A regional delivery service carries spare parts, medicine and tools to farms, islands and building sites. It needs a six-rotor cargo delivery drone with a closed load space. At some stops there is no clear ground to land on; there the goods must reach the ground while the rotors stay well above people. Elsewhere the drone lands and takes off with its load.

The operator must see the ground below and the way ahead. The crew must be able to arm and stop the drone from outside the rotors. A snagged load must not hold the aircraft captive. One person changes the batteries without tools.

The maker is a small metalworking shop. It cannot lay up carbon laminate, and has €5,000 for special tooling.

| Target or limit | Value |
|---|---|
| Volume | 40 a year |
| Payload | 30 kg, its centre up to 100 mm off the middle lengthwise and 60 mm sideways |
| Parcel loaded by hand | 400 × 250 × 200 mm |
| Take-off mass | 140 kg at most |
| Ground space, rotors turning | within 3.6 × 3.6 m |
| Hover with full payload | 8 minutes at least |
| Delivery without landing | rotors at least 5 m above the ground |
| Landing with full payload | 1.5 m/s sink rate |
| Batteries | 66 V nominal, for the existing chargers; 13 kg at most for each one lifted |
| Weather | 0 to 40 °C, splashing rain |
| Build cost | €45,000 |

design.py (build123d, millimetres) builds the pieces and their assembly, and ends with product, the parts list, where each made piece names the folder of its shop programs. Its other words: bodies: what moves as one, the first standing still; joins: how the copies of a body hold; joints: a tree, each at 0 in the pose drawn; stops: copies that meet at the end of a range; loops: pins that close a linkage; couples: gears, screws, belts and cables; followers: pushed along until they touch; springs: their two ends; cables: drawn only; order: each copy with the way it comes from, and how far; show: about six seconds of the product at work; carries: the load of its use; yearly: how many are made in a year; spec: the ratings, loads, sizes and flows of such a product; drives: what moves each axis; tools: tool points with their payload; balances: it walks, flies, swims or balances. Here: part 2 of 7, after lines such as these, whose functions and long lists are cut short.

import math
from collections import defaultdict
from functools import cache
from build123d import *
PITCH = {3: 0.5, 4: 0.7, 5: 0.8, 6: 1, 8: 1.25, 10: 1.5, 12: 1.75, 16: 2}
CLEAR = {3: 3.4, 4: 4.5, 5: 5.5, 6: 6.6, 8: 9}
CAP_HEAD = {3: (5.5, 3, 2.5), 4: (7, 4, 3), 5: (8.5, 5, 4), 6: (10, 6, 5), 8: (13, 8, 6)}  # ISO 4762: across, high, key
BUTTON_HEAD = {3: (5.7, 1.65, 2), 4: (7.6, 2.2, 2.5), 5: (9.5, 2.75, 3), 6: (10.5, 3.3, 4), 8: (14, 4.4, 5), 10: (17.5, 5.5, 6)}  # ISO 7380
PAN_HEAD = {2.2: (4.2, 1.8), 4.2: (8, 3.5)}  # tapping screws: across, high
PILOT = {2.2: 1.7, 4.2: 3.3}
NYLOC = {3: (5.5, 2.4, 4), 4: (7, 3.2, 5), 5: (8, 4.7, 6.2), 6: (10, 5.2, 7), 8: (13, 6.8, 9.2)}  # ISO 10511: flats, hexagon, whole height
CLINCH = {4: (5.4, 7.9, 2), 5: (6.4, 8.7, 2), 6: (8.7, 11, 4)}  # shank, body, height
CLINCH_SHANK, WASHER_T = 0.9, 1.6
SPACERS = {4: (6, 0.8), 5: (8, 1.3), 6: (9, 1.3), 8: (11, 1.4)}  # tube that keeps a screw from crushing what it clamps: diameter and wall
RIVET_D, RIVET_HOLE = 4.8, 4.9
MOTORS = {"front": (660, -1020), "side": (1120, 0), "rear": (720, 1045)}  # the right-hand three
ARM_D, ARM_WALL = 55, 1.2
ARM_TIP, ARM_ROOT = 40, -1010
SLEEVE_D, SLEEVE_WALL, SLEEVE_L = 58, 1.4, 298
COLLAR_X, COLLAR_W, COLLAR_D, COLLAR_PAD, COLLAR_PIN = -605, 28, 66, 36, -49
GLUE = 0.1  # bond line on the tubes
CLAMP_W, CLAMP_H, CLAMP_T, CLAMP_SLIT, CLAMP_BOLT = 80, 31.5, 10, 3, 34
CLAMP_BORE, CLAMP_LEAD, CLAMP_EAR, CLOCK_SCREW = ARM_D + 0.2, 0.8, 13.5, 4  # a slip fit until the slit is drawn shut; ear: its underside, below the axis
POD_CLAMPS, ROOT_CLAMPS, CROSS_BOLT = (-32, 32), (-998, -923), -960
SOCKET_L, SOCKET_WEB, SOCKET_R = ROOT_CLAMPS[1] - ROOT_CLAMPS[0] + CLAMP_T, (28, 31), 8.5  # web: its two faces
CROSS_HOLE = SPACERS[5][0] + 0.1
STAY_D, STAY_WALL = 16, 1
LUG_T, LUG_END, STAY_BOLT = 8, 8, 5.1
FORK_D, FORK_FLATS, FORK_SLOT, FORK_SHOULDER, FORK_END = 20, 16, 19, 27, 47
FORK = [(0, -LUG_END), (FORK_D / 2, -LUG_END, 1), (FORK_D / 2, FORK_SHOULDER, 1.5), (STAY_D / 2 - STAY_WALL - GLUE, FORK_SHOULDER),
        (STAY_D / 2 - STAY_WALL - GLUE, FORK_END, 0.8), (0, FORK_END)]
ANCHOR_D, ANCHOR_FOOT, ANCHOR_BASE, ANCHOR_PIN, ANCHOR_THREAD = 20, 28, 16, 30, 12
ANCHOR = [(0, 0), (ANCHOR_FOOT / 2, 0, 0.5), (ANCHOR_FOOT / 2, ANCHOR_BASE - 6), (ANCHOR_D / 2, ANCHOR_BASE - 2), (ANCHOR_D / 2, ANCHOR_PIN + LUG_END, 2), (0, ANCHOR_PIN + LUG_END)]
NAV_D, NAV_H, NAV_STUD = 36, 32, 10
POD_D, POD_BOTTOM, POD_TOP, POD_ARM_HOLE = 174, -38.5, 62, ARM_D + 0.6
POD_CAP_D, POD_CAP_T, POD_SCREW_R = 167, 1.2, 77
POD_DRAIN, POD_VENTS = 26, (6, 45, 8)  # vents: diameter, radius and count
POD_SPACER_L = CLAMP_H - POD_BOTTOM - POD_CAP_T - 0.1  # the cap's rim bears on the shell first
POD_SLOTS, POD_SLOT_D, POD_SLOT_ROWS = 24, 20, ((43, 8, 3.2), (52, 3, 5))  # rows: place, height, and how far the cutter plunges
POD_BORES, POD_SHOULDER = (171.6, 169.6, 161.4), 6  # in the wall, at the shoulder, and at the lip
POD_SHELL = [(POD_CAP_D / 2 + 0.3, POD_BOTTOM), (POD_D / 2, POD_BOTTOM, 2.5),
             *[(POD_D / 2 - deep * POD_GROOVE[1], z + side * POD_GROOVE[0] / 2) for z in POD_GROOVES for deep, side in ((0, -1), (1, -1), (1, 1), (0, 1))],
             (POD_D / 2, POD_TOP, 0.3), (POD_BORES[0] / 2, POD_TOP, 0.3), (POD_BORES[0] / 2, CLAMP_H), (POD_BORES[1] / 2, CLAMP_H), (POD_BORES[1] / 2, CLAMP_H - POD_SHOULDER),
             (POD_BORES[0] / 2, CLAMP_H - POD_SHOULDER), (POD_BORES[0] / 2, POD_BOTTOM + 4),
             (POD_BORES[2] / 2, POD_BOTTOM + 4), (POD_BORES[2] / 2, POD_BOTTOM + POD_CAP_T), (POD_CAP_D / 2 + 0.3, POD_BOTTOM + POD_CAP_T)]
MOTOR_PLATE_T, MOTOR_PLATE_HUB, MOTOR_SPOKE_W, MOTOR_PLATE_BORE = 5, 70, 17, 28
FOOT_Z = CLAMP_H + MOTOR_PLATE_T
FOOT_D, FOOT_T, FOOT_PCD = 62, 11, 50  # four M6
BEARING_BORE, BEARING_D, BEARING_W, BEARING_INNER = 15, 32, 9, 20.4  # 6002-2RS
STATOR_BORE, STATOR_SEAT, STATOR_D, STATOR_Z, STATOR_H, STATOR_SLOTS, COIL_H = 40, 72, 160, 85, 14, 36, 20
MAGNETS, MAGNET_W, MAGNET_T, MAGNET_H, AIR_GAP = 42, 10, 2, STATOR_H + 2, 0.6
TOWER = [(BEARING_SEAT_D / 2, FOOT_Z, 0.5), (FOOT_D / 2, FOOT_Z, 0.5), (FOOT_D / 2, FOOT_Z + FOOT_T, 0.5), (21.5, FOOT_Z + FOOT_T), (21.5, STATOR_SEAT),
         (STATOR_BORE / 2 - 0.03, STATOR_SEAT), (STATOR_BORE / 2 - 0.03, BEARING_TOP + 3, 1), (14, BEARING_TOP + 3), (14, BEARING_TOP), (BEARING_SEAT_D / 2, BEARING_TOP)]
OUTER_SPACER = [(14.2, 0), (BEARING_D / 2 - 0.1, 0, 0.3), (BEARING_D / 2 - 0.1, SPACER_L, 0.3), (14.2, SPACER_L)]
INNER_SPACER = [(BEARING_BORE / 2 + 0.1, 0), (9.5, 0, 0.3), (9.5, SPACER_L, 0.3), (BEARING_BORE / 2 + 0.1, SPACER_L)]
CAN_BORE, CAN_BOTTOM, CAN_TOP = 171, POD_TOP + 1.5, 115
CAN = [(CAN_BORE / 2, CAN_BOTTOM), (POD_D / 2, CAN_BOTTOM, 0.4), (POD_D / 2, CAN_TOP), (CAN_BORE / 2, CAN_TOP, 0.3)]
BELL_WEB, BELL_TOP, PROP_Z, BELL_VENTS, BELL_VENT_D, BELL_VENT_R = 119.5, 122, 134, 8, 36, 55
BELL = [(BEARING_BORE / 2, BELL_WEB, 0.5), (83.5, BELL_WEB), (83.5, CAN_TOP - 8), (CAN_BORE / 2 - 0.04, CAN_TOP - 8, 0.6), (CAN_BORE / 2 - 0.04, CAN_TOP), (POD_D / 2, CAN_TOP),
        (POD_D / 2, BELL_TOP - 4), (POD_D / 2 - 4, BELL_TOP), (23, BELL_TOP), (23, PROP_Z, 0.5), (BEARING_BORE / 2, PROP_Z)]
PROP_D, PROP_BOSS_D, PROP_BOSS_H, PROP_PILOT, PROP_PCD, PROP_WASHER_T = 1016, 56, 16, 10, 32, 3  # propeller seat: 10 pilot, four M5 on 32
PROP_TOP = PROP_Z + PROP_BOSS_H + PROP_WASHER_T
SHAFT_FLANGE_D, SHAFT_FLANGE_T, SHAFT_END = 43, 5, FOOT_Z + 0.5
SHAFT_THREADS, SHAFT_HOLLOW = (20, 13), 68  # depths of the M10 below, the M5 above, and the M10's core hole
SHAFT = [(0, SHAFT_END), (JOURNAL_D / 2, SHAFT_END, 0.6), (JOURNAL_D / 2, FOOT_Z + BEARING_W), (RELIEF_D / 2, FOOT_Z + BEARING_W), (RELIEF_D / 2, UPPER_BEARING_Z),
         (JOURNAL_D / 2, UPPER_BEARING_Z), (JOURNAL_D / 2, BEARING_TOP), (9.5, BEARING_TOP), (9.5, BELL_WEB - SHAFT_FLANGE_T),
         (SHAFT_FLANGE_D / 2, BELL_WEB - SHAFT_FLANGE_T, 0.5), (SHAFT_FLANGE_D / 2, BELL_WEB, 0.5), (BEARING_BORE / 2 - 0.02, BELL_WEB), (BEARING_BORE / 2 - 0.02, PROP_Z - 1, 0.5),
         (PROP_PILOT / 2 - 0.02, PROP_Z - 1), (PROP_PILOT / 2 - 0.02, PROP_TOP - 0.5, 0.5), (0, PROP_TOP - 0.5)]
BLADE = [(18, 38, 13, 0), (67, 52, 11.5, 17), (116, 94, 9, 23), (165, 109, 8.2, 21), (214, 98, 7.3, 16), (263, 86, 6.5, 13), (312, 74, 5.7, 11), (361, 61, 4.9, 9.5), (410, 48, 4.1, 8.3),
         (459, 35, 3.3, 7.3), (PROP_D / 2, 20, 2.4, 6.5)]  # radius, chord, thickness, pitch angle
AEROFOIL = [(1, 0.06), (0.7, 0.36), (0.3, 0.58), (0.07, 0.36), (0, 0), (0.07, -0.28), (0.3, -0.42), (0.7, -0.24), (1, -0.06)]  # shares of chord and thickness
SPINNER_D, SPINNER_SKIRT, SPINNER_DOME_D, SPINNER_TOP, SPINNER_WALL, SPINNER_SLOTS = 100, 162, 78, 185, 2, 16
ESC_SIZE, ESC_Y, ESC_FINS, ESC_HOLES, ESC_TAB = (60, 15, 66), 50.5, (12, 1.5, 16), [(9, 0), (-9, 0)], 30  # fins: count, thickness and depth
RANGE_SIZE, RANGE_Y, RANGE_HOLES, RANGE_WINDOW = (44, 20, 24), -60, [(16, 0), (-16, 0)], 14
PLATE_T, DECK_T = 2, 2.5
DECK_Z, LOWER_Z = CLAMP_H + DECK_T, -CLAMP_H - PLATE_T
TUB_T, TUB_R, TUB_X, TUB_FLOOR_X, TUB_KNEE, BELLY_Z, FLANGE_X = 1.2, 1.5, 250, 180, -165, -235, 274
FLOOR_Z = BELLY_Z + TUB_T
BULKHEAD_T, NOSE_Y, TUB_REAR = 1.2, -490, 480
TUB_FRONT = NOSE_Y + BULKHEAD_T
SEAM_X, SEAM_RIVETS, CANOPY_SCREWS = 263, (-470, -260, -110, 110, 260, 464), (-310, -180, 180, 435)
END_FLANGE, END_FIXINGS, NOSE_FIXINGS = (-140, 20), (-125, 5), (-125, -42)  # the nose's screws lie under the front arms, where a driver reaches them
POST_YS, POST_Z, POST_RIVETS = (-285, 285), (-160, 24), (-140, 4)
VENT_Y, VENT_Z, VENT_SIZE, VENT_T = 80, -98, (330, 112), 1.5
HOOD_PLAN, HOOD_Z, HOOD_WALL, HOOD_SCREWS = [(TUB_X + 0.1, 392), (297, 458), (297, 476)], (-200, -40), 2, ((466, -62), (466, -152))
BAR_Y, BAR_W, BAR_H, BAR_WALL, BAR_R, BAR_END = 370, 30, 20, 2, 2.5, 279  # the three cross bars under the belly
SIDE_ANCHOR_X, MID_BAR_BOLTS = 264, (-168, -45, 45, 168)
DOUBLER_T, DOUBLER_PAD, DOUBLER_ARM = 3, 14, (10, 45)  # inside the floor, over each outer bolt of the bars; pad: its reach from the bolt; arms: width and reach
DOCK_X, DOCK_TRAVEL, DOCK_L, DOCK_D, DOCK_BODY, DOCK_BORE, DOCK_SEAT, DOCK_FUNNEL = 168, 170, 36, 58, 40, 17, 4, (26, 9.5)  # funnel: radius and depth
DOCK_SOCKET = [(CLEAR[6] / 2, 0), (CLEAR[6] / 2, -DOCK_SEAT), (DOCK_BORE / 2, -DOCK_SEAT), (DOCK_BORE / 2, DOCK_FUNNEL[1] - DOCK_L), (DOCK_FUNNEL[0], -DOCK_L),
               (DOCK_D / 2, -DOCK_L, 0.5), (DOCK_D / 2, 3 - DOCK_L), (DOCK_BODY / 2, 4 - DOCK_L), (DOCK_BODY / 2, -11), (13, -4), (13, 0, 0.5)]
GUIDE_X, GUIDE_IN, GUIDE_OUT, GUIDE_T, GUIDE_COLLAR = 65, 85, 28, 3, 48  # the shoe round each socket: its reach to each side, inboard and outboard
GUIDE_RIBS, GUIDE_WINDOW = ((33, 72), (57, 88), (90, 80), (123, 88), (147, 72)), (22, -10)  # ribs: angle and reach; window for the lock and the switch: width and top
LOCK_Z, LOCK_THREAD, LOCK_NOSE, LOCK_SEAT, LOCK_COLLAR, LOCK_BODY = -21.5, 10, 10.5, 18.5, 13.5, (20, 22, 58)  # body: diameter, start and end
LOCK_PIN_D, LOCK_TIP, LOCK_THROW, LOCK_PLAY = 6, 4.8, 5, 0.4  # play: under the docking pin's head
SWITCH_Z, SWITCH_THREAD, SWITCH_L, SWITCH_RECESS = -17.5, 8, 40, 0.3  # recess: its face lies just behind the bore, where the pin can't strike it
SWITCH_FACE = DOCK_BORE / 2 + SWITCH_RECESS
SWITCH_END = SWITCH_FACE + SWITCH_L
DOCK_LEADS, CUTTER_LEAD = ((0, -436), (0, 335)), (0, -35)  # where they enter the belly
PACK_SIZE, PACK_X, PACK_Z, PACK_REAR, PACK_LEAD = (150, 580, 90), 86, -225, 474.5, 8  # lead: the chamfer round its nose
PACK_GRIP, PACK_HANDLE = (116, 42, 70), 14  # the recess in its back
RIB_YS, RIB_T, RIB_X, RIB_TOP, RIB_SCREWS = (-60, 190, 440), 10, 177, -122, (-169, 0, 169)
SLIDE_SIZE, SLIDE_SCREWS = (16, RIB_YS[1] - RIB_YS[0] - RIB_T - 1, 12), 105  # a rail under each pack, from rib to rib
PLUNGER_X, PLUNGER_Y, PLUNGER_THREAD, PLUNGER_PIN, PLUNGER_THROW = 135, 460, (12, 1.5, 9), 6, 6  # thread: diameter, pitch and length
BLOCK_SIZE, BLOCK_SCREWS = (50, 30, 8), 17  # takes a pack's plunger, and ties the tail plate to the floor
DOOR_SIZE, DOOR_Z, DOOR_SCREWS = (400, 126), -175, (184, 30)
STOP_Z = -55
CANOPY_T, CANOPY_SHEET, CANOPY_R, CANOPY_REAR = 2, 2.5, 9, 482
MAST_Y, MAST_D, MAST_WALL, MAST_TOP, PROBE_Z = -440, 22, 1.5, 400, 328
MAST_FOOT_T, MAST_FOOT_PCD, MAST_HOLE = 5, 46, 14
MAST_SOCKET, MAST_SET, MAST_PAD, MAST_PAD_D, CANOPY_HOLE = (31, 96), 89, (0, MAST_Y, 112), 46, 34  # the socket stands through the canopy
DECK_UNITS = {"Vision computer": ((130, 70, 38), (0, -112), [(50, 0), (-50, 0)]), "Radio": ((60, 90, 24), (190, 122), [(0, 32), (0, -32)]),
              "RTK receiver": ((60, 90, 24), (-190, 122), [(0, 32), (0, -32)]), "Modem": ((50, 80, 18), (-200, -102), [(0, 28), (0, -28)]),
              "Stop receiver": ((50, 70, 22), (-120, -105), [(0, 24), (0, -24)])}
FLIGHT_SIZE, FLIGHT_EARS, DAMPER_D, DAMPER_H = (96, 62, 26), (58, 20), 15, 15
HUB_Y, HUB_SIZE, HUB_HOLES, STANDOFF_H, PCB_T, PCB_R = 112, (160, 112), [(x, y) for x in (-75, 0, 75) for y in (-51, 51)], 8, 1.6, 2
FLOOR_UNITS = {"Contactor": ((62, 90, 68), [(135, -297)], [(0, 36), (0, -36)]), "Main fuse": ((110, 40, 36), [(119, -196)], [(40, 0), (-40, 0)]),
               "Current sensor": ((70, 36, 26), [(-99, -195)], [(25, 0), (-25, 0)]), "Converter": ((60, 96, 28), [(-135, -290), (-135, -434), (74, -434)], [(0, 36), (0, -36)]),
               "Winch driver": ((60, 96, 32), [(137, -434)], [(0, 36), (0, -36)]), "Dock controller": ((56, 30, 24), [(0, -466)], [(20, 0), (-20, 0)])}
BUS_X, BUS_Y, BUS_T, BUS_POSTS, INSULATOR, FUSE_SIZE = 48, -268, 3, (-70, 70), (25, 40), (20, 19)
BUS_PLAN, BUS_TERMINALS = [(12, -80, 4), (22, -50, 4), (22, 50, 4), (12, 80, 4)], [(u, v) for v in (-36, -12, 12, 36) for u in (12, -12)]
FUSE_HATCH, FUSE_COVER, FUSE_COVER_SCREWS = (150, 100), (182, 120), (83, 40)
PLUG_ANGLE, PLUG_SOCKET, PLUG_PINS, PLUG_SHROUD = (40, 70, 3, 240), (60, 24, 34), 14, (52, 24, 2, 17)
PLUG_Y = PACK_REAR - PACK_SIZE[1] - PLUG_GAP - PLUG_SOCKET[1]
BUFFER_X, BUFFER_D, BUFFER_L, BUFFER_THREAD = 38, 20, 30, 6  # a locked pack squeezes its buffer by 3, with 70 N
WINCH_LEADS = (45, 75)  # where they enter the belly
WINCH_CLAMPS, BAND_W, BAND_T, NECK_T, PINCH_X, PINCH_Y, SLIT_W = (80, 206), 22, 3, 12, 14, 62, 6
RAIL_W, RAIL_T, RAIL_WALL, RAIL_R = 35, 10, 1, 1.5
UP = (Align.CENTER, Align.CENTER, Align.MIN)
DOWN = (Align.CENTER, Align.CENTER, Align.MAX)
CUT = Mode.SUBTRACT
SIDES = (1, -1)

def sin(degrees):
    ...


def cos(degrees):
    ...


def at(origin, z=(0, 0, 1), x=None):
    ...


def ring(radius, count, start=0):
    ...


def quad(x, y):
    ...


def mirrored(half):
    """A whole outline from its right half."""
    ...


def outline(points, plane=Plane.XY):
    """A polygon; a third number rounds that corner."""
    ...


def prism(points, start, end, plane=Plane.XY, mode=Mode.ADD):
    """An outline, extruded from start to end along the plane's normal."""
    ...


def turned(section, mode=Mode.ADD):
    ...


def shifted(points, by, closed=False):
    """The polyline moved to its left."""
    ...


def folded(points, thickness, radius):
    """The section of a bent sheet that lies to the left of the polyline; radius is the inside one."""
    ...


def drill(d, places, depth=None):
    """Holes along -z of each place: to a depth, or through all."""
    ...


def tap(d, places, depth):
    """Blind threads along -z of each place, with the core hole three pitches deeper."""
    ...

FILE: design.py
# ================================================================ standard parts
def key_socket(key, top, depth):
    with BuildSketch(Plane.XY.offset(top)) as socket:
        RegularPolygon(key / 2, 6, major_radius=False)
    extrude(socket.sketch, -depth, mode=CUT)


def make_cap_screw(d, length):
    head, high, key = CAP_HEAD[d]
    with BuildPart() as screw:
        turned([(0, -length), (d / 2, -length, 0.1 * d), (d / 2, 0), (head / 2, 0), (head / 2, high, 0.08 * d), (0, high)])
        key_socket(key, high, 0.55 * high)
    return screw.part


def make_button_screw(d, length):
    head, high, key = BUTTON_HEAD[d]
    with BuildPart() as screw:
        turned([(0, -length), (d / 2, -length, 0.1 * d), (d / 2, 0), (head / 2, 0), (head / 2, 0.15 * high), (0.4 * head, 0.6 * high), (0.65 * key, high), (0, high)])
        key_socket(key, high, 0.6 * high)
    return screw.part


def make_tapping_screw(d, length):
    head, high = PAN_HEAD[d]
    with BuildPart() as screw:
        turned([(0, -length), (0.1 * d, -length), (d / 2, 0.8 * d - length), (d / 2, 0), (head / 2, 0), (head / 2, high, 0.4 * high), (0, high)])
        with Locations(Pos(0, 0, high), Pos(0, 0, high) * Rot(0, 0, 90)):
            Box(0.5 * head, 0.12 * head, 0.5 * high, align=DOWN, mode=CUT)
    return screw.part


def hexagon(flats, high):
    with BuildSketch() as sketch:
        RegularPolygon(flats / 2, 6, major_radius=False)
    extrude(sketch.sketch, high)


def make_nut(d):
    flats, high, whole = NYLOC[d]
    with BuildPart() as nut:
        hexagon(flats, high)
        Cylinder(0.46 * flats, whole, align=UP)
        Hole(d / 2)
    return nut.part


def make_clinch_nut(d):
    shank, body, high = CLINCH[d]
    with BuildPart() as nut:
        turned([(d / 2, -CLINCH_SHANK), (shank / 2, -CLINCH_SHANK), (shank / 2, 0), (body / 2, 0), (body / 2, high), (d / 2, high)])
    return nut.part


def make_rivet(d, grip):
    """A dome-head blind rivet as set: the shank has swollen to fill its hole."""
    with BuildPart() as part:
        turned([(0, 0.42 * d), (0.6 * d, 0.38 * d), (1.05 * d, 0.14 * d), (1.05 * d, 0), (d / 2 + 0.05, 0), (d / 2 + 0.05, -grip), (0.73 * d, -grip), (0.5 * d, -grip - d), (0, -grip - d)])
    return part.part


def make_washer_m8():
    with BuildPart() as washer:
        Cylinder(8, WASHER_T, align=UP)
        Hole(4.2)
    return washer.part


def spacer(screw, length):
    d, wall = SPACERS[screw]
    with BuildPart() as part:
        Cylinder(d / 2, length, align=UP)
        Hole(d / 2 - wall)
    return part.part


def cased_unit(size, d, holes, radius=3):
    """A bought unit in a box, standing on z = 0, with tapped holes in its underside."""
    with BuildPart() as unit:
        Box(*size, align=UP)
        fillet(unit.edges().filter_by(Axis.Z), radius)
        chamfer(unit.edges().group_by(Axis.Z)[-1], radius / 3)
        drill(d, [at((x, y, 0), (0, 0, -1)) for x, y in holes], 2.5 * d)
    return unit.part


# ================================================================ arms and rotors
def tube(d, wall, start, end):
    with Locations((0, 0, start)):
        Cylinder(d / 2, end - start, align=UP)
        Cylinder(d / 2 - wall, end - start, align=UP, mode=CUT)


def make_arm_tube():
    with BuildPart() as arm:
        tube(ARM_D, ARM_WALL, ARM_ROOT, ARM_TIP)
        drill(CROSS_HOLE, [at((0, 0, CROSS_BOLT), (0, 1, 0))])
        drill(8.1, [at((0, ARM_D / 2, COLLAR_X), (0, 1, 0))], 5)  # the lamp's stud sets the collar here
        drill(CLOCK_SCREW + 0.1, [at((0, -ARM_D / 2, POD_CLAMPS[0]), (0, -1, 0))], 5)  # sets the pod upright
    return arm.part


def make_arm_sleeve():
    with BuildPart() as sleeve:
        tube(SLEEVE_D, SLEEVE_WALL, -SLEEVE_L, 0)
    return sleeve.part


def clamp_bore(length):
    """Along z, with a lead-in at each end."""
    r, half = CLAMP_BORE / 2, length / 2
    turned([(0, -half), (r + CLAMP_LEAD, -half), (r, CLAMP_LEAD - half), (r, half - CLAMP_LEAD), (r + CLAMP_LEAD, half), (0, half)], CUT)


def clamp_section():
    with BuildSketch() as section:
        Circle(CLAMP_H)
        with Locations((0, CLAMP_H)):
            Rectangle(CLAMP_W, CLAMP_H + CLAMP_EAR, align=(Align.CENTER, Align.MAX))
        fillet([v for v in section.vertices() if abs(v.Y + CLAMP_EAR) < 0.01 and abs(v.X) < CLAMP_H], 2.5)
    return section.sketch


def make_tube_clamp():
    """One of its two bolts crosses the slit and draws it onto the tube."""
    with BuildPart() as clamp:
        extrude(clamp_section(), CLAMP_T / 2, both=True)
        clamp_bore(CLAMP_T)
        Box(CLAMP_W, CLAMP_SLIT, CLAMP_T, align=(Align.MIN, Align.CENTER, Align.CENTER), mode=CUT)
        drill(CLEAR[5], [at((s * CLAMP_BOLT, 0, 0), (0, 1, 0)) for s in SIDES])
        drill(CLOCK_SCREW, [at((0, -CLAMP_H, 0), (0, -1, 0))], 6)
    return clamp.part


def socket_window():
    return [(*p, SOCKET_R) for p in quad(SOCKET_WEB[0], SOCKET_L / 2 - CLAMP_T)]


def socket_plan():
    flange = SOCKET_L / 2 - CLAMP_T
    quarter = [(CLAMP_W / 2, SOCKET_L / 2), (CLAMP_W / 2, flange), (SOCKET_WEB[1], flange, SOCKET_R)]
    return mirrored([*[(x, -z, *r) for x, z, *r in quarter], *reversed(quarter)])


def make_arm_socket():
    """Two slit clamps joined by webs, which turn the arm's bending into push and pull in the centre plates."""
    with BuildPart() as socket:
        prism(socket_plan(), -CLAMP_H, CLAMP_H, Plane.XZ)
        prism(socket_window(), -CLAMP_H, CLAMP_H, Plane.XZ, CUT)
        clamp_bore(SOCKET_L)
        Box(CLAMP_W, CLAMP_SLIT, SOCKET_L, align=(Align.MIN, Align.CENTER, Align.CENTER), mode=CUT)
        drill(CLEAR[5], [at((x, 0, z), (0, 1, 0)) for x, z in quad(CLAMP_BOLT, (SOCKET_L - CLAMP_T) / 2)])
    return socket.part


def make_arm_pin():
    """Sets the motor upright and keeps the arm from turning; its screw clamps it to the lower plate."""
    return spacer(5, DECK_Z + CLAMP_H)


def make_pod_spacer():
    return spacer(4, POD_SPACER_L)


def make_arm_collar():
    with BuildPart() as collar:
        with BuildSketch() as profile:
            Circle(COLLAR_D / 2)
            Rectangle(22, COLLAR_PAD, align=(Align.CENTER, Align.MIN))  # pad for the lamp
            Rectangle(LUG_T, LUG_END - COLLAR_PIN, align=(Align.CENTER, Align.MAX))  # lug for the stay
            fillet([v for v in profile.vertices() if abs(math.hypot(v.X, v.Y) - COLLAR_D / 2) < 0.01 and abs(v.X) < 12], 4.2)
            Circle(ARM_D / 2 + GLUE, mode=CUT)
        extrude(amount=COLLAR_W / 2, both=True)
        drill(STAY_BOLT, [at((0, COLLAR_PIN, 0), (1, 0, 0))])
        drill(8, [at((0, COLLAR_PAD, 0), (0, 1, 0))], 14)
    return collar.part


def make_navigation_lamp():
    with BuildPart() as lamp:
        turned([(0, -NAV_STUD), (4, -NAV_STUD, 0.6), (4, 0), (NAV_D / 2 - 4, 0), (NAV_D / 2 - 4, 4), (NAV_D / 2, 4), (NAV_D / 2, NAV_H - 7), (NAV_D / 2 - 2, NAV_H - 7), (NAV_D / 2 - 2, NAV_H, 2), (0, NAV_H)])
    return lamp.part


def make_stay_fork():
    with BuildPart() as fork:
        turned(FORK)
        with Locations((0, 0, FORK_SLOT)):
            Box(LUG_T + 0.2, 2 * FORK_D, 2 * FORK_SLOT, align=DOWN, mode=CUT)
        with Locations(*[(s * (FORK_FLATS + FORK_D) / 2, 0, FORK_SLOT) for s in SIDES]):
            Box(FORK_D, 2 * FORK_D, 2 * FORK_SLOT, align=DOWN, mode=CUT)
        drill(STAY_BOLT, [at((0, 0, 0), (1, 0, 0))])
    return fork.part


def make_stay_anchor():
    with BuildPart() as anchor:
        turned(ANCHOR)
        with Locations(*[(s * (LUG_T + ANCHOR_D) / 2, 0, ANCHOR_BASE) for s in SIDES]):
            Box(ANCHOR_D, 2 * ANCHOR_D, ANCHOR_PIN, align=UP, mode=CUT)
        drill(STAY_BOLT, [at((0, 0, ANCHOR_PIN), (1, 0, 0))])
        tap(6, [FLIP], ANCHOR_THREAD)
    return anchor.part


def stay_ends(station):
    """The pins at the anchor and at the collar, in the pod's frame."""
    reach = math.hypot(*MOTORS[station])
    return Vector(math.hypot(*anchor_spot(station)) - reach, 0, BELLY_Z + ANCHOR_PIN), Vector(COLLAR_X, 0, COLLAR_PIN)


def stay(station):
    low, high = stay_ends(station)
    with BuildPart() as part:
        tube(STAY_D, STAY_WALL, FORK_SHOULDER, (high - low).length - FORK_SHOULDER)
    return part.part


def make_front_stay():
    return stay("front")


def make_side_stay():
    return stay("side")


def make_rear_stay():
    return stay("rear")


def make_pod_shell():
    """The cap's screws draw its shoulder up against the motor plate."""
    with BuildPart() as shell:
        turned(POD_SHELL)
        for z, high, plunge in POD_SLOT_ROWS:
            with Locations((0, 0, z)), PolarLocations((POD_D + POD_SLOT_D) / 2 - plunge, POD_SLOTS, 180 / POD_SLOTS):
                Cylinder(POD_SLOT_D / 2, high, mode=CUT)
        drill(POD_ARM_HOLE, [at((-POD_D / 2, 0, 0), (-1, 0, 0))], 20)
    return shell.part


def make_pod_cap():
    """Closes the pod. The air that passes the speed controller's fins leaves by its slots."""
    (d, radius, count), fins = POD_VENTS, ESC_Y + ESC_SIZE[1] / 2 + ESC_FINS[2] / 2
    with BuildPart() as cap:
        with BuildSketch():
            Circle(POD_CAP_D / 2)
            with Locations((0, fins)), GridLocations(12, 0, 5, 1):
                SlotOverall(ESC_FINS[2] + 2, 9, rotation=90, mode=CUT)
        extrude(amount=POD_CAP_T)
        drill(POD_DRAIN, [(0, 0)])
        drill(d, ring(radius, count, 180 / count))
        drill(CLEAR[4], ring(POD_SCREW_R, 4, 45))
        drill(RANGE_WINDOW, [(0, RANGE_Y)])  # one pod carries the rangefinder
        drill(CLEAR[3], [(x, RANGE_Y + y) for x, y in RANGE_HOLES])
    return cap.part


def make_motor_plate():
    with BuildPart() as plate:
        with BuildSketch() as spider:
            Circle(MOTOR_PLATE_HUB / 2)
            for angle in (45, -45):
                Rectangle(POD_D, MOTOR_SPOKE_W, rotation=angle)
            Circle(POD_BORES[0] / 2 - 0.2, mode=Mode.INTERSECT)
            fillet([v for v in spider.vertices() if abs(math.hypot(v.X, v.Y) - MOTOR_PLATE_HUB / 2) < 0.01 and abs(v.Y) > 1], 12)
            fillet([v for v in spider.vertices() if math.hypot(v.X, v.Y) > POD_SCREW_R and abs(v.Y) > 1], 1)
            add(outline(mirrored([(ESC_TAB / 2, 0), (ESC_TAB / 2, ESC_Y + ESC_SIZE[1] / 2, 3)])))  # carries the speed controller, and draws off its heat
        extrude(amount=MOTOR_PLATE_T)
        drill(CLEAR[3], [(x, ESC_Y + y) for x, y in ESC_HOLES])
        drill(MOTOR_PLATE_BORE, [(0, 0)])
        drill(CLEAR[6], ring(FOOT_PCD / 2, 4, 45))
        drill(5, quad(POD_CLAMPS[1], CLAMP_BOLT))
        drill(4, ring(POD_SCREW_R, 4, 45))
    return plate.part


def make_motor_base():
    """Both bearings go in from below; the lip at the top takes the thrust."""
    with BuildPart() as base:
        turned(TOWER)
        drill(6, [at((x, y, FOOT_Z), (0, 0, -1)) for x, y in ring(FOOT_PCD / 2, 4, 45)], FOOT_T)
    return base.part


def bearing_ring(inside, outside, width):
    with BuildPart() as part:
        turned([(inside / 2, 0, 0.3), (outside / 2, 0, 0.3), (outside / 2, width, 0.3), (inside / 2, width, 0.3)])
    return part.part


def make_motor_bearing_inner():
    return bearing_ring(BEARING_BORE, BEARING_INNER, BEARING_W)


def make_motor_bearing_outer():
    return bearing_ring(BEARING_INNER + 0.2, BEARING_D, BEARING_W)


def make_outer_spacer():
    with BuildPart() as spacer:
        turned(OUTER_SPACER)
    return spacer.part


def make_inner_spacer():
    with BuildPart() as spacer:
        turned(INNER_SPACER)
    return spacer.part


def make_motor_shaft():
    with BuildPart() as shaft:
        turned(SHAFT)
        tap(10, [at((0, 0, SHAFT_END), (0, 0, -1))], SHAFT_THREADS[0])
        drill(10 - PITCH[10], [at((0, 0, SHAFT_END), (0, 0, -1))], SHAFT_HOLLOW)
        tap(5, [(0, 0, PROP_TOP - 0.5)], SHAFT_THREADS[1])
        drill(5, [(x, y, BELL_WEB) for x, y in ring(PROP_PCD / 2, 4, 45)], SHAFT_FLANGE_T)
    return shaft.part


def make_shaft_washer():
    with BuildPart() as washer:
        tube(20, 4.75, 0, 2)
    return washer.part


def make_stator():
    tip = STATOR_D / 2
    with BuildPart() as stator:
        with Locations((0, 0, STATOR_Z)):
            Cylinder(tip - 22, STATOR_H)  # yoke
            Cylinder(tip - 27, STATOR_H, mode=CUT)
            with PolarLocations(tip - 12, STATOR_SLOTS):
                Box(23.6, 5, STATOR_H)  # teeth
                Box(17, 9.4, COIL_H)  # coils
            with PolarLocations(38, 6):
                Box(32, 4, 12)  # spokes of the carrier
        turned([(STATOR_BORE / 2, STATOR_SEAT, 0.5), (24, STATOR_SEAT), (24, 2 * STATOR_Z - STATOR_SEAT), (STATOR_BORE / 2, 2 * STATOR_Z - STATOR_SEAT)])
    return stator.part


def make_magnet_ring():
    face = STATOR_D / 2 + AIR_GAP
    with BuildPart() as magnets:
        tube(CAN_BORE - 0.1, CAN_BORE / 2 - face - MAGNET_T, -MAGNET_H / 2, MAGNET_H / 2)  # back iron
        with PolarLocations(face + MAGNET_T / 2, MAGNETS):
            Box(MAGNET_T, MAGNET_W, MAGNET_H)
    return magnets.part


def make_rotor_can():
    with BuildPart() as can:
        turned(CAN)
    return can.part


def make_rotor_bell():
    with BuildPart() as bell:
        turned(BELL)
        drill(CLEAR[5], ring(PROP_PCD / 2, 4, 45))
        drill(BELL_VENT_D, ring(BELL_VENT_R, BELL_VENTS))
    return bell.part


@cache
def make_propeller_ccw():
    with BuildPart() as blade:
        for radius, chord, thick, angle in BLADE:
            lead = min(0.5 * chord, 0.12 * chord + 15)
            with BuildSketch(Plane((radius, 0, PROP_BOSS_H / 2), (0, cos(angle), sin(angle)), (1, 0, 0))):
                with BuildLine():
                    foil = Edge.make_spline([Vector(lead - chord * u, thick * v) for u, v in AEROFOIL], parameters=list(range(len(AEROFOIL))))
                    add(foil)
                    Line(foil @ 1, foil @ 0)
                make_face()
        loft()
    with BuildPart() as propeller:
        Cylinder(PROP_BOSS_D / 2, PROP_BOSS_H, align=UP)
        with PolarLocations(0, 2):
            add(blade.part)
        drill(PROP_PILOT, [(0, 0)])
        drill(CLEAR[5], ring(PROP_PCD / 2, 4, 45))
    return propeller.part


def make_propeller_cw():
    with BuildPart() as propeller:
        add(mirror(make_propeller_ccw(), Plane.XZ, mode=Mode.PRIVATE))
    return propeller.part


def make_propeller_washer():
    with BuildPart() as washer:
        Cylinder(PROP_BOSS_D / 2 - 4, PROP_WASHER_T, align=UP)
        drill(PROP_PILOT + 0.4, [(0, 0)])
        drill(CLEAR[5], ring(PROP_PCD / 2, 4, 45))
    return washer.part


def make_spinner():
    skirt, dome = SPINNER_D / 2, SPINNER_DOME_D / 2
    with BuildPart() as spinner:
        for wall, mode in ((0, Mode.ADD), (SPINNER_WALL, CUT)):
            with BuildSketch(Plane.XZ):
                with BuildLine():
                    Polyline((0, SPINNER_TOP - wall), (0, PROP_Z), (skirt - wall, PROP_Z), (skirt - wall, SPINNER_SKIRT - 4 - wall / 2), (skirt - 4 - wall / 2, SPINNER_SKIRT - wall), (dome - wall, SPINNER_SKIRT - wall))
                    TangentArc((0, SPINNER_TOP - wall), (dome - wall, SPINNER_SKIRT - wall), tangent=(1, 0))
                make_face()
            revolve(axis=Axis.Z, mode=mode)
        turned([(0, PROP_TOP), (7.5, PROP_TOP), (7.5, SPINNER_TOP - 1.5), (0, SPINNER_TOP - 1.5)])
        drill(CLEAR[5], [(0, 0)])
        drill(10, [(0, 0, SPINNER_TOP)], SPINNER_TOP - PROP_TOP - 5)
        with Locations(*[(s * skirt, 0, PROP_TOP + 1) for s in SIDES]):
            Box(30, 52, 30, align=DOWN, mode=CUT)  # the blades' roots
        turns = [360 * k / SPINNER_SLOTS for k in range(SPINNER_SLOTS)]
        with Locations(*[Rot(0, 0, a) * Pos(skirt, 0, PROP_Z + 13) for a in turns if abs(sin(a)) > 0.6]):
            Box(8, 7, 16, mode=CUT)
    return spinner.part


def make_speed_controller():
    """Its fins stand along the draught through the pod."""
    (wide, deep, high), (count, thick, reach) = ESC_SIZE, ESC_FINS
    with BuildPart() as controller:
        Box(wide, deep, high, align=UP)
        with Locations((0, -(deep + reach) / 2)), GridLocations((wide - thick) / (count - 1), 0, count, 1):
            Box(thick, reach, high, align=UP)
        drill(3, [Pos(x, y, 0) * FLIP for x, y in ESC_HOLES], 7.5)
    return controller.part


def make_rangefinder():
    return cased_unit(RANGE_SIZE, 3, RANGE_HOLES)


# ================================================================ centre frame and shells
SECTION = Plane((0, 0, 0), (-1, 0, 0), (0, 1, 0))  # across the fuselage, for symmetric outlines; its normal is +y
BELLY_DOWN = (0, 0, -1)


def anchor_spot(station):
    x, y = MOTORS[station]
    return (BAR_Y * x / abs(y), math.copysign(BAR_Y, y)) if y else (SIDE_ANCHOR_X, 0)


def on_arms(local):
    return [tuple(spot(pod_frame(*arm), x, y, 0)[:2]) for arm in ARMS for x, y in local]


def socket_bolts():
    return on_arms([(x, s * CLAMP_BOLT) for x in ROOT_CLAMPS for s in SIDES])


def root_bolts():
    return socket_bolts() + on_arms([(CROSS_BOLT, 0)])


def both_sides(x, ys):
    return [(s * x, y) for s in SIDES for y in ys]


def on_wall(side, y, z, x=TUB_X):
    return at((side * x, y, z), (side, 0, 0), (0, side, 0))


def on_knee(y):
    """On the right-hand slope of the belly."""
    return at(((TUB_X + TUB_FLOOR_X) / 2, y, (TUB_KNEE + BELLY_Z) / 2), (1, 0, -1), (0, 1, 0))


def unit_screws(units):
    return [(x + u, y + v) for _, spots, holes in units.values() for x, y in (spots if isinstance(spots, list) else [spots]) for u, v in holes]


def vent_rivets():
    return quad(VENT_SIZE[0] / 2 - 16, VENT_SIZE[1] / 2 - 16)


def bar_bolts():
    return [*quad(DOCK_X, BAR_Y), *[(x, 0) for x in MID_BAR_BOLTS]]


def outer_bolts():
    return [(x, y) for x, y in bar_bolts() if abs(x) == DOCK_X]


def inner_bolts():
    return [(x, y) for x, y in bar_bolts() if abs(x) < DOCK_X]


def bus_posts():
    return both_sides(BUS_X, [BUS_Y + v for v in BUS_POSTS])

def fuse_cover_screws():
    return [(x, BUS_Y + y) for x, y in quad(*FUSE_COVER_SCREWS)]


def bus_terminals(pole):
    return [(pole * (BUS_X + u), BUS_Y + v) for u, v in BUS_TERMINALS]


def plug_screws():
    return both_sides(PACK_X, [PLUG_Y - 24])


def make_belly_tub():
    under, bend = CLAMP_H - TUB_T, TUB_T + TUB_R
    half = [(TUB_FLOOR_X, BELLY_Z), (TUB_X, TUB_KNEE), (TUB_X, under), (FLANGE_X, under)]
    with BuildPart() as tub:
        prism(folded([*[(-x, z) for x, z in reversed(half)], *half], TUB_T, TUB_R), TUB_FRONT + bend, TUB_REAR - bend, SECTION)
        flange = folded([(TUB_X - TUB_T, 8), (TUB_X - TUB_T, 0), (FLANGE_X, 0)], TUB_T, TUB_R)
        for side in SIDES:
            for end, inward, fixings in ((TUB_FRONT, 1, NOSE_FIXINGS), (TUB_REAR, -1, END_FIXINGS)):
                prism([(side * p[0], end + inward * p[1], *p[2:]) for p in flange], *END_FLANGE)
                drill(RIVET_HOLE, [at((side * SEAM_X, end, z), (0, -inward, 0)) for z in fixings], TUB_T)
            wall = Plane.YZ.offset(side * TUB_X)
            with BuildSketch(wall):
                for x, y in MOTORS.values():  # the arms' openings
                    wide = SLEEVE_D * math.hypot(x, y) / x + 4
                    with Locations((y * (TUB_X - TUB_T / 2) / x, 0)):
                        RectangleRounded(wide, SLEEVE_D + 2, SLEEVE_D / 2)
                        Rectangle(wide - 24, 40, align=(Align.CENTER, Align.MIN))
                with Locations((VENT_Y, VENT_Z)):
                    RectangleRounded(VENT_SIZE[0] - 70, VENT_SIZE[1] - 36, 12)
                with Locations((435, -106)), GridLocations(0, 22, 1, 4):  # air outlets under the hood
                    SlotOverall(40, 12)
            extrude(amount=FLANGE_X - TUB_X + 1, both=True, mode=CUT)
            drill(RIVET_HOLE, [*[on_wall(side, y, z) for y in POST_YS for z in POST_RIVETS], *[on_wall(side, VENT_Y + u, VENT_Z + v) for u, v in vent_rivets()]], TUB_T)
            drill(CLINCH[5][0], [on_wall(side, y, z) for y, z in HOOD_SCREWS], TUB_T)
        drill(RIVET_HOLE, both_sides(SEAM_X, SEAM_RIVETS))
        drill(CLINCH[4][0], both_sides(SEAM_X, CANOPY_SCREWS))
        drill(CLINCH[6][0], inner_bolts())
        drill(CLEAR[4], [*unit_screws(FLOOR_UNITS), *[(x, y) for x in RIB_SCREWS for y in RIB_YS], *slide_screws(), *block_screws()])
        drill(CLEAR[6], [*outer_bolts(), *bus_posts(), *plug_screws()])
        drill(PLUNGER_THREAD[0] + 0.4, both_sides(PLUNGER_X, [PLUNGER_Y]))
        drill(14, [*DOCK_LEADS, CUTTER_LEAD])
        prism([(x, BUS_Y + y, 8) for x, y in quad(FUSE_HATCH[0] / 2, FUSE_HATCH[1] / 2)], BELLY_Z, FLOOR_Z, mode=CUT)
        drill(CLINCH[4][0], fuse_cover_screws())
        drill(14, [on_knee(y) for y in WINCH_LEADS], TUB_T)
    return tub.part


def make_floor_doubler():
    """Bonded on the floor, with +x outboard. A stay twists and prises the cross bar; the two arms lead that into the belly's fold, and pass beside the units."""
    wide, reach = DOUBLER_ARM
    half = [(-DOUBLER_PAD, DOUBLER_PAD, 4), (0, DOUBLER_PAD, 3), (0, reach, 4), (wide, reach, 4)]
    with BuildPart() as doubler:
        prism([*half, *[(x, -y, r) for x, y, r in reversed(half)]], 0, DOUBLER_T)
        drill(CLINCH[6][0], [(0, 0)])
    return doubler.part


def make_lower_plate():
    corners = [spot(pod_frame(*arm), ROOT_CLAMPS[1] + 12, s * (CLAMP_W / 2 + 4), 0)[:2] for arm in ARMS for s in SIDES]
    with BuildPart() as plate:
        prism([(x, y, 8) for x, y in sorted(corners, key=lambda p: math.atan2(p[1], p[0]))], 0, PLATE_T)
        prism(mirrored([(45, -250, 12), (45, -190, 12), (95, -110, 12), (95, 150, 12), (85, 285, 12)]), 0, PLATE_T, mode=CUT)  # the power leads come up here
        for side in SIDES:
            for window in ([(125, -58), (185, -58), (178, -150), (125, -130)], [(125, 58), (190, 58), (200, 185), (125, 170)]):
                prism([(side * x, y, 10) for x, y in window], 0, PLATE_T, mode=CUT)
        drill(CLINCH[5][0], root_bolts())
    return plate.part


def make_deck_plate():
    """The arms press it together in flight, so it has no window between the side and the rear sockets."""
    with BuildPart() as plate:
        prism(mirrored([(FLANGE_X, TUB_FRONT, 3), (FLANGE_X, TUB_REAR, 3)]), 0, DECK_T)
        for side in SIDES:
            prism([(side * x, y, 12) for x, y in [(16, -395), (48, -395), (48, -466), (240, -466), (240, -240), (125, -300), (50, -165), (16, -165)]], 0, DECK_T, mode=CUT)
        prism(mirrored([(85, 178, 12), (85, 235, 12), (160, 335, 12), (240, 295, 12), (240, 456, 12)]), 0, DECK_T, mode=CUT)
        for (x, y), half in (((200, -110), (35, 45)), ((115, -110), (35, 45))):
            prism([(x + u, y + v, 12) for u, v in quad(*half)], 0, DECK_T, mode=CUT)
        drill(CLEAR[5], socket_bolts())
        drill(CROSS_HOLE, on_arms([(CROSS_BOLT, 0)]))
        drill(RIVET_HOLE, both_sides(SEAM_X, SEAM_RIVETS))
        drill(CLEAR[4], [*both_sides(SEAM_X, CANOPY_SCREWS), *quad(*FLIGHT_EARS)])
        drill(CLEAR[3], [(x, HUB_Y + y) for x, y in HUB_HOLES])
        drill(CLEAR[4], [*unit_screws(DECK_UNITS), *[(x, MAST_Y + y) for x, y in ring(MAST_FOOT_PCD / 2, 3, 90)]])
        drill(MAST_HOLE, [(0, MAST_Y)])
    return plate.part


def box_tube(wide, high, wall, start, end, radius):
    """Along x, lying on z = 0."""
    with BuildSketch(Plane((start, 0, high / 2), (0, 1, 0), (1, 0, 0))) as section:
        RectangleRounded(wide, high, radius)
        RectangleRounded(wide - 2 * wall, high - 2 * wall, radius - wall, mode=CUT)
    extrude(section.sketch, end - start, dir=(1, 0, 0))


def cross_bar(holes, crosswise=()):
    with BuildPart() as bar:
        box_tube(BAR_W, BAR_H, BAR_WALL, -BAR_END, BAR_END, BAR_R)
        drill(CLEAR[6], [*[(x, 0) for x in holes], *[at((x, 0, BAR_H / 2), (0, 1, 0)) for x in crosswise]])
        drill(SPACERS[6][0] + 0.1, [Pos(x, 0, 0) * FLIP for x in holes], BAR_WALL + 1)
    return bar.part


def make_bar_sleeve():
    return spacer(6, BAR_H - BAR_WALL)


def make_end_bar():
    """Drilled for the anchors of both the front and the rear stays."""
    return cross_bar([s * x for s in SIDES for x in (DOCK_X, anchor_spot("front")[0], anchor_spot("rear")[0])])


def make_winch_bar():
    return cross_bar([*MID_BAR_BOLTS, SIDE_ANCHOR_X, -SIDE_ANCHOR_X], WINCH_CLAMPS)


LOCK_AXIS, SWITCH_AXIS = at((0, 0, LOCK_Z), (1, 0, 0)), at((0, 0, SWITCH_Z), (-1, 0, 0))


def make_docking_socket():
    """Its funnel finds the case's pin from 26 mm off, and its rim lands on the pin's flange."""
    rim = Pos(0, 0, DOCK_BODY / 2 + 1)
    with BuildPart() as socket:
        turned(DOCK_SOCKET)
        drill(LOCK_THREAD, [LOCK_AXIS * rim], DOCK_BODY / 2)
        drill(LOCK_COLLAR + 0.5, [LOCK_AXIS * rim], DOCK_BODY / 2 + 1 - LOCK_SEAT)
        drill(SWITCH_THREAD, [SWITCH_AXIS * rim], DOCK_BODY / 2)
    return socket.part


def make_docking_guide():
    """Flush with the socket's rim; +y is inboard. Cargo 100 off centre along the case and 60 across tilts it by 17 degrees, and its highest pin
    arrives up to 60 inboard. That pin lands here and holds its corner down, so the line draws the case level and the pin slides out to the funnel."""
    sole, (wide, top) = GUIDE_T - DOCK_L, GUIDE_WINDOW
    with BuildPart() as guide:
        prism(mirrored([(GUIDE_X, -GUIDE_OUT, 10), (GUIDE_X, GUIDE_IN, 25)]), -DOCK_L, sole)
        chamfer(guide.edges().group_by(Axis.Z)[0], GUIDE_T / 2)
        turned([(0, sole), (DOCK_D / 2 + 5, sole), (DOCK_D / 2 + 5, sole + 4), (GUIDE_COLLAR / 2, sole + 8), (GUIDE_COLLAR / 2, -0.3, 1), (0, -0.3)])
        for turn, reach in GUIDE_RIBS:
            prism([(0, sole), (reach, sole), (reach, sole + 3), (GUIDE_COLLAR / 2, top), (0, top)], -GUIDE_T / 2, GUIDE_T / 2, Plane.XZ.rotated((0, 0, turn)))
        with Locations((0, 0, sole)):
            Box(2 * GUIDE_X, wide, top - sole, align=UP, mode=CUT)
        turned([(0, -DOCK_L), (DOCK_D / 2 + 0.2, -DOCK_L), (DOCK_D / 2 + 0.2, sole), (DOCK_D / 2, sole), (DOCK_BODY / 2, sole + 1), (DOCK_BODY / 2 + 0.2, sole + 2), (DOCK_BODY / 2 + 0.2, 0), (0, 0)], CUT)
        prism(mirrored([(20, -DOCK_D), (20, -DOCK_D / 3)]), -DOCK_L, sole, mode=CUT)
        prism(mirrored([(GUIDE_X, -DOCK_D), (GUIDE_X, -GUIDE_OUT)]), -DOCK_L, 0, mode=CUT)  # the door's top edge swings past here
    return guide.part


def make_lock_body():
    """A spring holds the pin out, so the case stays locked without power; the coil draws it."""
    (d, start, end), bore = LOCK_BODY, LOCK_PIN_D / 2 + 0.03
    with BuildPart() as body:
        turned([(bore, LOCK_NOSE), (LOCK_THREAD / 2, LOCK_NOSE, 0.5), (LOCK_THREAD / 2, LOCK_SEAT), (LOCK_COLLAR / 2, LOCK_SEAT), (LOCK_COLLAR / 2, start), (d / 2, start, 1), (d / 2, end, 1),
                (0, end), (0, end - 8), (bore, end - 8)])
        flats(d - 2, end - 9, end + 1, d)
    return body.part


def make_lock_pin():
    end = LOCK_BODY[2] - 8 - LOCK_THROW
    with BuildPart() as pin:
        turned([(0, LOCK_TIP), (LOCK_PIN_D / 2, LOCK_TIP, 0.5), (LOCK_PIN_D / 2, end), (0, end)])
    return pin.part


def make_dock_switch():
    """It sees the pin's head as the case comes home, wherever the pin lies in the bore, and its amber lamp lights. With the lock's pin-out contact, that reports a true dock."""
    r = SWITCH_THREAD / 2
    with BuildPart() as switch:
        turned([(0, SWITCH_FACE), (r, SWITCH_FACE, 0.5), (r, SWITCH_END, 1), (0, SWITCH_END)])
    return switch.part


def make_switch_nut():
    return lock_nut(SWITCH_THREAD, 13, 4)


def make_side_post():
    with BuildPart() as post:
        box_tube(RAIL_W, RAIL_T, RAIL_WALL, *POST_Z, RAIL_R)
        drill(RIVET_HOLE, [(z, 0) for z in POST_RIVETS])
    return post.part


def make_vent_plate():
    with BuildPart() as plate:
        with BuildSketch():
            RectangleRounded(*VENT_SIZE, 22)
            with GridLocations(120, 16, 2, 4):
                SlotOverall(104, 7, mode=CUT)
        extrude(amount=VENT_T)
        drill(RIVET_HOLE, vent_rivets())
    return plate.part


def make_right_hood():
    """Open below and behind, over the air outlets."""
    (x0, y0), knee, (x1, y1) = HOOD_PLAN
    low, high = HOOD_Z
    with BuildPart() as hood:
        prism([*HOOD_PLAN, (x0, y1)], low, high)
        prism([*shifted([(x0 - 4.7, y0 - 6.6), knee, (x1, y1 + 1)], HOOD_WALL), (x0 - 6, y1 + 1)], low, high - HOOD_WALL, mode=CUT)
        tuck = [(x1, low + 100), (x1 - 14, low)]  # it tucks in below
        prism([*tuck, *[(x - HOOD_WALL, z) for x, z in reversed(tuck)]], -y1, -y0 - 40, Plane.XZ)
        prism([*tuck, (x1, low)], -y1 - 1, -y0, Plane.XZ, CUT)
        prism([(x0, y0 - 1), (x0, y0), knee, (x1, y1), (x1 + 9, y1), (x1 + 9, y0 - 1)], low, high, mode=CUT)
        with Locations(*[on_wall(1, y, z, x0) for y, z in HOOD_SCREWS]):
            Cylinder(7.5, x1 - x0, align=UP)
        drill(CLEAR[5], [on_wall(1, y, z) for y, z in HOOD_SCREWS])
        drill(10, [on_wall(1, *HOOD_SCREWS[0], x1)], x1 - x0 - 6)
    return hood.part


def make_left_hood():
    with BuildPart() as hood:
        add(mirror(make_right_hood(), Plane.YZ, mode=Mode.PRIVATE))
    return hood.part


def block_ties():
    return both_sides(PLUNGER_X, [FLOOR_Z + BLOCK_SIZE[2] / 2])


def block_screws():
    return [(s * PLUNGER_X + u * BLOCK_SCREWS, PLUNGER_Y) for s in SIDES for u in SIDES]


def slide_spots():
    return both_sides(PACK_X, [(front + rear) / 2 for front, rear in zip(RIB_YS, RIB_YS[1:])])


def slide_screws():
    return [(x, y + s * SLIDE_SCREWS) for x, y in slide_spots() for s in SIDES]


def pack_windows(play):
    return [[(s * PACK_X + x, PACK_Z + PACK_SIZE[2] / 2 + z, 5) for x, z in quad(PACK_SIZE[0] / 2 + play, PACK_SIZE[2] / 2 + play / 2)] for s in SIDES]


def make_tail_plate():
    with BuildPart() as plate:
        prism(mirrored([(TUB_FLOOR_X + 20, BELLY_Z - 4, 6), (TUB_X, TUB_KNEE, 6), (FLANGE_X, END_FLANGE[0], 6), (FLANGE_X, DECK_Z - 0.5, 3)]), 0, BULKHEAD_T)
        for window in pack_windows(1.5):
            prism(window, 0, BULKHEAD_T, mode=CUT)
        drill(RIVET_HOLE, both_sides(SEAM_X, END_FIXINGS))
        drill(CLEAR[4], block_ties())
        drill(CLINCH[5][0], [(x, DOOR_Z + z) for x, z in quad(*DOOR_SCREWS)])
        drill(22.3, [(0, STOP_Z)])
    return plate.part


def make_battery_door():
    """Only a cover: the plungers hold the packs."""
    with BuildPart() as door:
        with BuildSketch():
            RectangleRounded(*DOOR_SIZE, 12)
        extrude(amount=BULKHEAD_T)
        drill(CLEAR[5], quad(*DOOR_SCREWS))
        drill(9, [(x, z - DOOR_Z) for x, z in block_ties()])  # clear of the screw heads
    return door.part


def make_plunger_block():
    """The plunger stands on its z axis, and its back meets the tail plate."""
    (wide, deep, high), back = BLOCK_SIZE, TUB_REAR - PLUNGER_Y
    with BuildPart() as block:
        prism([(x, y + back - deep / 2) for x, y in quad(wide / 2, deep / 2)], 0, high)
        drill(PLUNGER_THREAD[0], [(0, 0)])
        drill(4, [(s * BLOCK_SCREWS, 0) for s in SIDES])
        tap(4, [at((0, back, high / 2), (0, 1, 0))], 8.5)
    return block.part


def make_plunger_body():
    d, _, long = PLUNGER_THREAD
    with BuildPart() as body:
        hexagon(14, 4)
        turned([(0, -long), (d / 2, -long, 0.9), (d / 2, 0), (0, 0)])
        Hole(PLUNGER_PIN / 2 + 0.03)
    return body.part


def make_plunger_pin():
    tip = -PLUNGER_THREAD[2] - PLUNGER_THROW
    with BuildPart() as pin:
        turned([(0, tip), (PLUNGER_PIN / 2, tip, 0.5), (PLUNGER_PIN / 2, 4.2), (7, 4.2), (7, 10), (10.5, 13), (10.5, 18, 1.5), (0, 18)])
    return pin.part


def make_pack_rail():
    with BuildPart() as rail:
        Box(*SLIDE_SIZE, align=UP)
        drill(PILOT[4.2], [Pos(0, s * SLIDE_SCREWS, 0) * FLIP for s in SIDES], 10)
    return rail.part


def make_thumb_screw():
    with BuildPart() as screw:
        turned([(0, -8), (2.5, -8, 0.5), (2.5, 0), (5, 0), (5, 7.5), (10, 7.5, 0.4), (10, 11.5, 0.4), (0, 11.5)])
    return screw.part


def make_battery_rib():
    with BuildPart() as rib:
        prism(mirrored([(RIB_X, FLOOR_Z), (RIB_X, RIB_TOP, 10)]), -RIB_T / 2, RIB_T / 2)
        for window in pack_windows(0.8):
            prism(window, -RIB_T, RIB_T, mode=CUT)
        drill(PILOT[4.2], [at((x, FLOOR_Z, 0), (0, -1, 0)) for x in RIB_SCREWS], 14)
    return rib.part


def shroud(play):
    """The section of the oval wall round a socket's pins."""
    wide, high, wall, _ = PLUG_SHROUD
    with BuildSketch() as oval:
        SlotOverall(wide + 2 * play, high + 2 * play)
        SlotOverall(wide - 2 * (wall + play), high - 2 * (wall + play), mode=CUT)
    return oval.sketch


def make_battery_pack():
    """Its groove runs on the rails. It is pushed against a rubber buffer until a plunger enters one of the two bushed holes under its back."""
    (wide, long, high), groove = PACK_SIZE, SLIDE_SIZE[0] / 2 + 0.4
    plug = Plane((0, -long, socket_height() + FLOOR_Z - PACK_Z), (1, 0, 0), (0, 1, 0))
    with BuildPart() as pack:
        Box(wide, long, high, align=(Align.CENTER, Align.MAX, Align.MIN))
        fillet(pack.edges().filter_by(Axis.Y), PACK_LEAD + 1)
        chamfer(pack.edges().group_by(Axis.Y)[0], PACK_LEAD)
        prism(mirrored([(groove + PACK_LEAD, -long), (groove, 40 - long), (groove, 0)]), 0, FLOOR_Z + SLIDE_SIZE[2] - PACK_Z, mode=CUT)
        with Locations((0, 0, high / 2)):
            Box(*PACK_GRIP, align=(Align.CENTER, Align.MAX, Align.CENTER), mode=CUT)
        with Locations((0, -PACK_HANDLE / 2 - 1, high / 2)):
            Cylinder(PACK_HANDLE / 2, PACK_GRIP[0] + 2, rotation=(0, 90, 0))
        drill(PLUNGER_PIN + 0.4, [Pos(s * (PLUNGER_X - PACK_X), PLUNGER_Y - PACK_REAR, 0) * FLIP for s in SIDES], PLUNGER_THROW)
        drill(8, [plug.location * Pos(s * PLUG_PINS, 0, 0) * FLIP for s in SIDES], 18)
        extrude(plug * shroud(0.8), PLUG_SHROUD[3] + 1, mode=CUT)
    return pack.part


def make_plug_bracket():
    foot, high, wall, long = PLUG_ANGLE
    with BuildPart() as bracket:
        prism([(0, 0), (foot, 0), (foot, wall), (wall, wall), (wall, high), (0, high)], -long / 2, long / 2, Plane.YZ)
        drill(CLEAR[6], [(x, PLUG_Y - y, wall) for x, y in plug_screws()], wall)
        drill(CLEAR[4], [at((s * PACK_X + u, 0, socket_height()), (0, -1, 0)) for s in SIDES for u in (-22, 22)], wall)
        drill(CLEAR[6], [at((s * BUFFER_X, 0, socket_height()), (0, -1, 0)) for s in SIDES], wall)
    return bracket.part


def make_pack_buffer():
    """Drawn at its free length. It holds the pack back against its plunger, and gives as the pack grows."""
    with BuildPart() as buffer:
        turned([(0, 0), (BUFFER_D / 2, 0), (BUFFER_D / 2, BUFFER_L, 2), (0, BUFFER_L)])
        drill(6, [FLIP], BUFFER_THREAD)
    return buffer.part


def socket_height():
    return PACK_Z + PACK_SIZE[2] / 2 - 8 - FLOOR_Z


def make_battery_socket():
    wide, deep, high = PLUG_SOCKET
    with BuildPart() as socket:
        add(cased_unit((wide, high, deep), 4, [(-22, 0), (22, 0)]))
        with Locations(*[(s * PLUG_PINS, 0, deep) for s in SIDES]):
            Cylinder(3.95, 16, align=UP)
        extrude(Plane.XY.offset(deep) * shroud(0), PLUG_SHROUD[3])
    return socket.part


def make_busbar():
    with BuildPart() as bar:
        prism(mirrored(BUS_PLAN), 0, BUS_T)
        drill(CLEAR[6], [(0, v) for v in BUS_POSTS])
        drill(CLINCH[5][0], BUS_TERMINALS)
    return bar.part


def make_fuse_cover():
    with BuildPart() as cover:
        with BuildSketch():
            RectangleRounded(*FUSE_COVER, 12)
        extrude(amount=TUB_T)
        drill(CLEAR[4], quad(*FUSE_COVER_SCREWS))
    return cover.part


def terminal_fuse():
    """Its screw holds it to the bar, and the lead's lug to its other face; a bush insulates the screw from that lug."""
    with BuildPart() as fuse:
        prism([(*p, 2) for p in quad(FUSE_SIZE[0] / 2, FUSE_SIZE[0] / 2)], 0, FUSE_SIZE[1] - 5)
        Cylinder(5, FUSE_SIZE[1], align=UP)
        Hole(CLEAR[5] / 2)
    return fuse.part


def make_gimbal_fuse():
    return terminal_fuse()


def make_winch_fuse():
    return terminal_fuse()


def make_arm_fuse():
    return terminal_fuse()


def make_insulator():
    with BuildPart() as insulator:
        hexagon(*INSULATOR)
        drill(6, [FLIP, (0, 0, INSULATOR[1])], 10)
    return insulator.part


def listed_unit(table, name):
    size, _, holes = table[name]
    return cased_unit(size, 4, holes)


def make_contactor():
    size, _, holes = FLOOR_UNITS["Contactor"]
    with BuildPart() as contactor:
        add(cased_unit((*size[:2], 12), 4, holes))
        Cylinder(size[0] / 2 - 1, size[2], align=UP)
        with Locations(*[(0, s * 14, size[2]) for s in SIDES]):
            Cylinder(6, 10, align=UP)
    return contactor.part


def make_main_fuse():
    return listed_unit(FLOOR_UNITS, "Main fuse")


def make_current_sensor():
    return listed_unit(FLOOR_UNITS, "Current sensor")


def make_converter():
    return listed_unit(FLOOR_UNITS, "Converter")


def make_winch_driver():
    return listed_unit(FLOOR_UNITS, "Winch driver")


def make_dock_controller():
    return listed_unit(FLOOR_UNITS, "Dock controller")


def make_vision_computer():
    size = DECK_UNITS["Vision computer"][0]
    with BuildPart() as computer:
        add(listed_unit(DECK_UNITS, "Vision computer"))
        with Locations((0, 0, size[2])), GridLocations(10, 0, 11, 1):
            Box(6, size[1], 12, align=DOWN, mode=CUT)  # cooling fins
    return computer.part


def make_radio():
    return listed_unit(DECK_UNITS, "Radio")


def make_rtk_receiver():
    return listed_unit(DECK_UNITS, "RTK receiver")


def make_modem():
    return listed_unit(DECK_UNITS, "Modem")


def make_stop_receiver():
    return listed_unit(DECK_UNITS, "Stop receiver")


def make_flight_controller():
    with BuildPart() as controller:
        prism([(*p, 6) for p in quad(FLIGHT_EARS[0] + 8, FLIGHT_SIZE[1] / 2)], 0, 3)
        prism([(*p, 4) for p in quad(FLIGHT_SIZE[0] / 2, FLIGHT_SIZE[1] / 2)], 0, FLIGHT_SIZE[2])
        drill(CLEAR[4], quad(*FLIGHT_EARS))
    return controller.part


def make_deck_damper():
    with BuildPart() as damper:
        turned([(0, -10), (2, -10, 0.4), (2, 0), (DAMPER_D / 2, 0), (DAMPER_D / 2, DAMPER_H), (2, DAMPER_H), (2, DAMPER_H - 4), (0, DAMPER_H - 4)])
    return damper.part


def make_standoff():
    with BuildPart() as standoff:
        hexagon(5.5, STANDOFF_H)
        Cylinder(1.5, 8, align=DOWN)
        drill(3, [(0, 0, STANDOFF_H)], 6)
    return standoff.part


def bare_board(size, d, holes):
    with BuildPart() as board:
        prism([(*p, PCB_R) for p in quad(size[0] / 2, size[1] / 2)], 0, PCB_T)
        drill(d, holes)
    return board.part


def make_hub_board():
    return bare_board(HUB_SIZE, 3.2, HUB_HOLES)


def make_stop_button():
    with BuildPart() as button:
        turned([(0, -40), (10.9, -40), (10.9, -13), (11, -13), (11, 0), (14.75, 0), (14.75, 11), (9, 11), (9, 20), (15, 20), (15, 39, 4), (0, 39)])
    return button.part


def lock_nut(d, flats, high):
    with BuildPart() as part:
        hexagon(flats, high)
        Hole(d / 2)
    return part.part


def make_stop_button_nut():
    return lock_nut(22, 26, 6)


def make_aerial_nut():
    return lock_nut(12, 15, 2.5)


def grommet(hole, wall):
    r = hole / 2
    with BuildPart() as part:
        turned([(r - 1.8, -wall - 2), (r, -wall - 2), (r + 1, -wall - 0.6), (r + 1, -wall), (r, -wall), (r, 0), (r + 2, 0), (r + 2, 2, 0.6), (r - 1.8, 2)])
    return part.part


def make_grommet():
    return grommet(14, TUB_T)


def make_mast_grommet():
    return grommet(MAST_HOLE, DECK_T + MAST_FOOT_T)


def make_canopy_grommet():
    return grommet(CANOPY_HOLE, CANOPY_T)
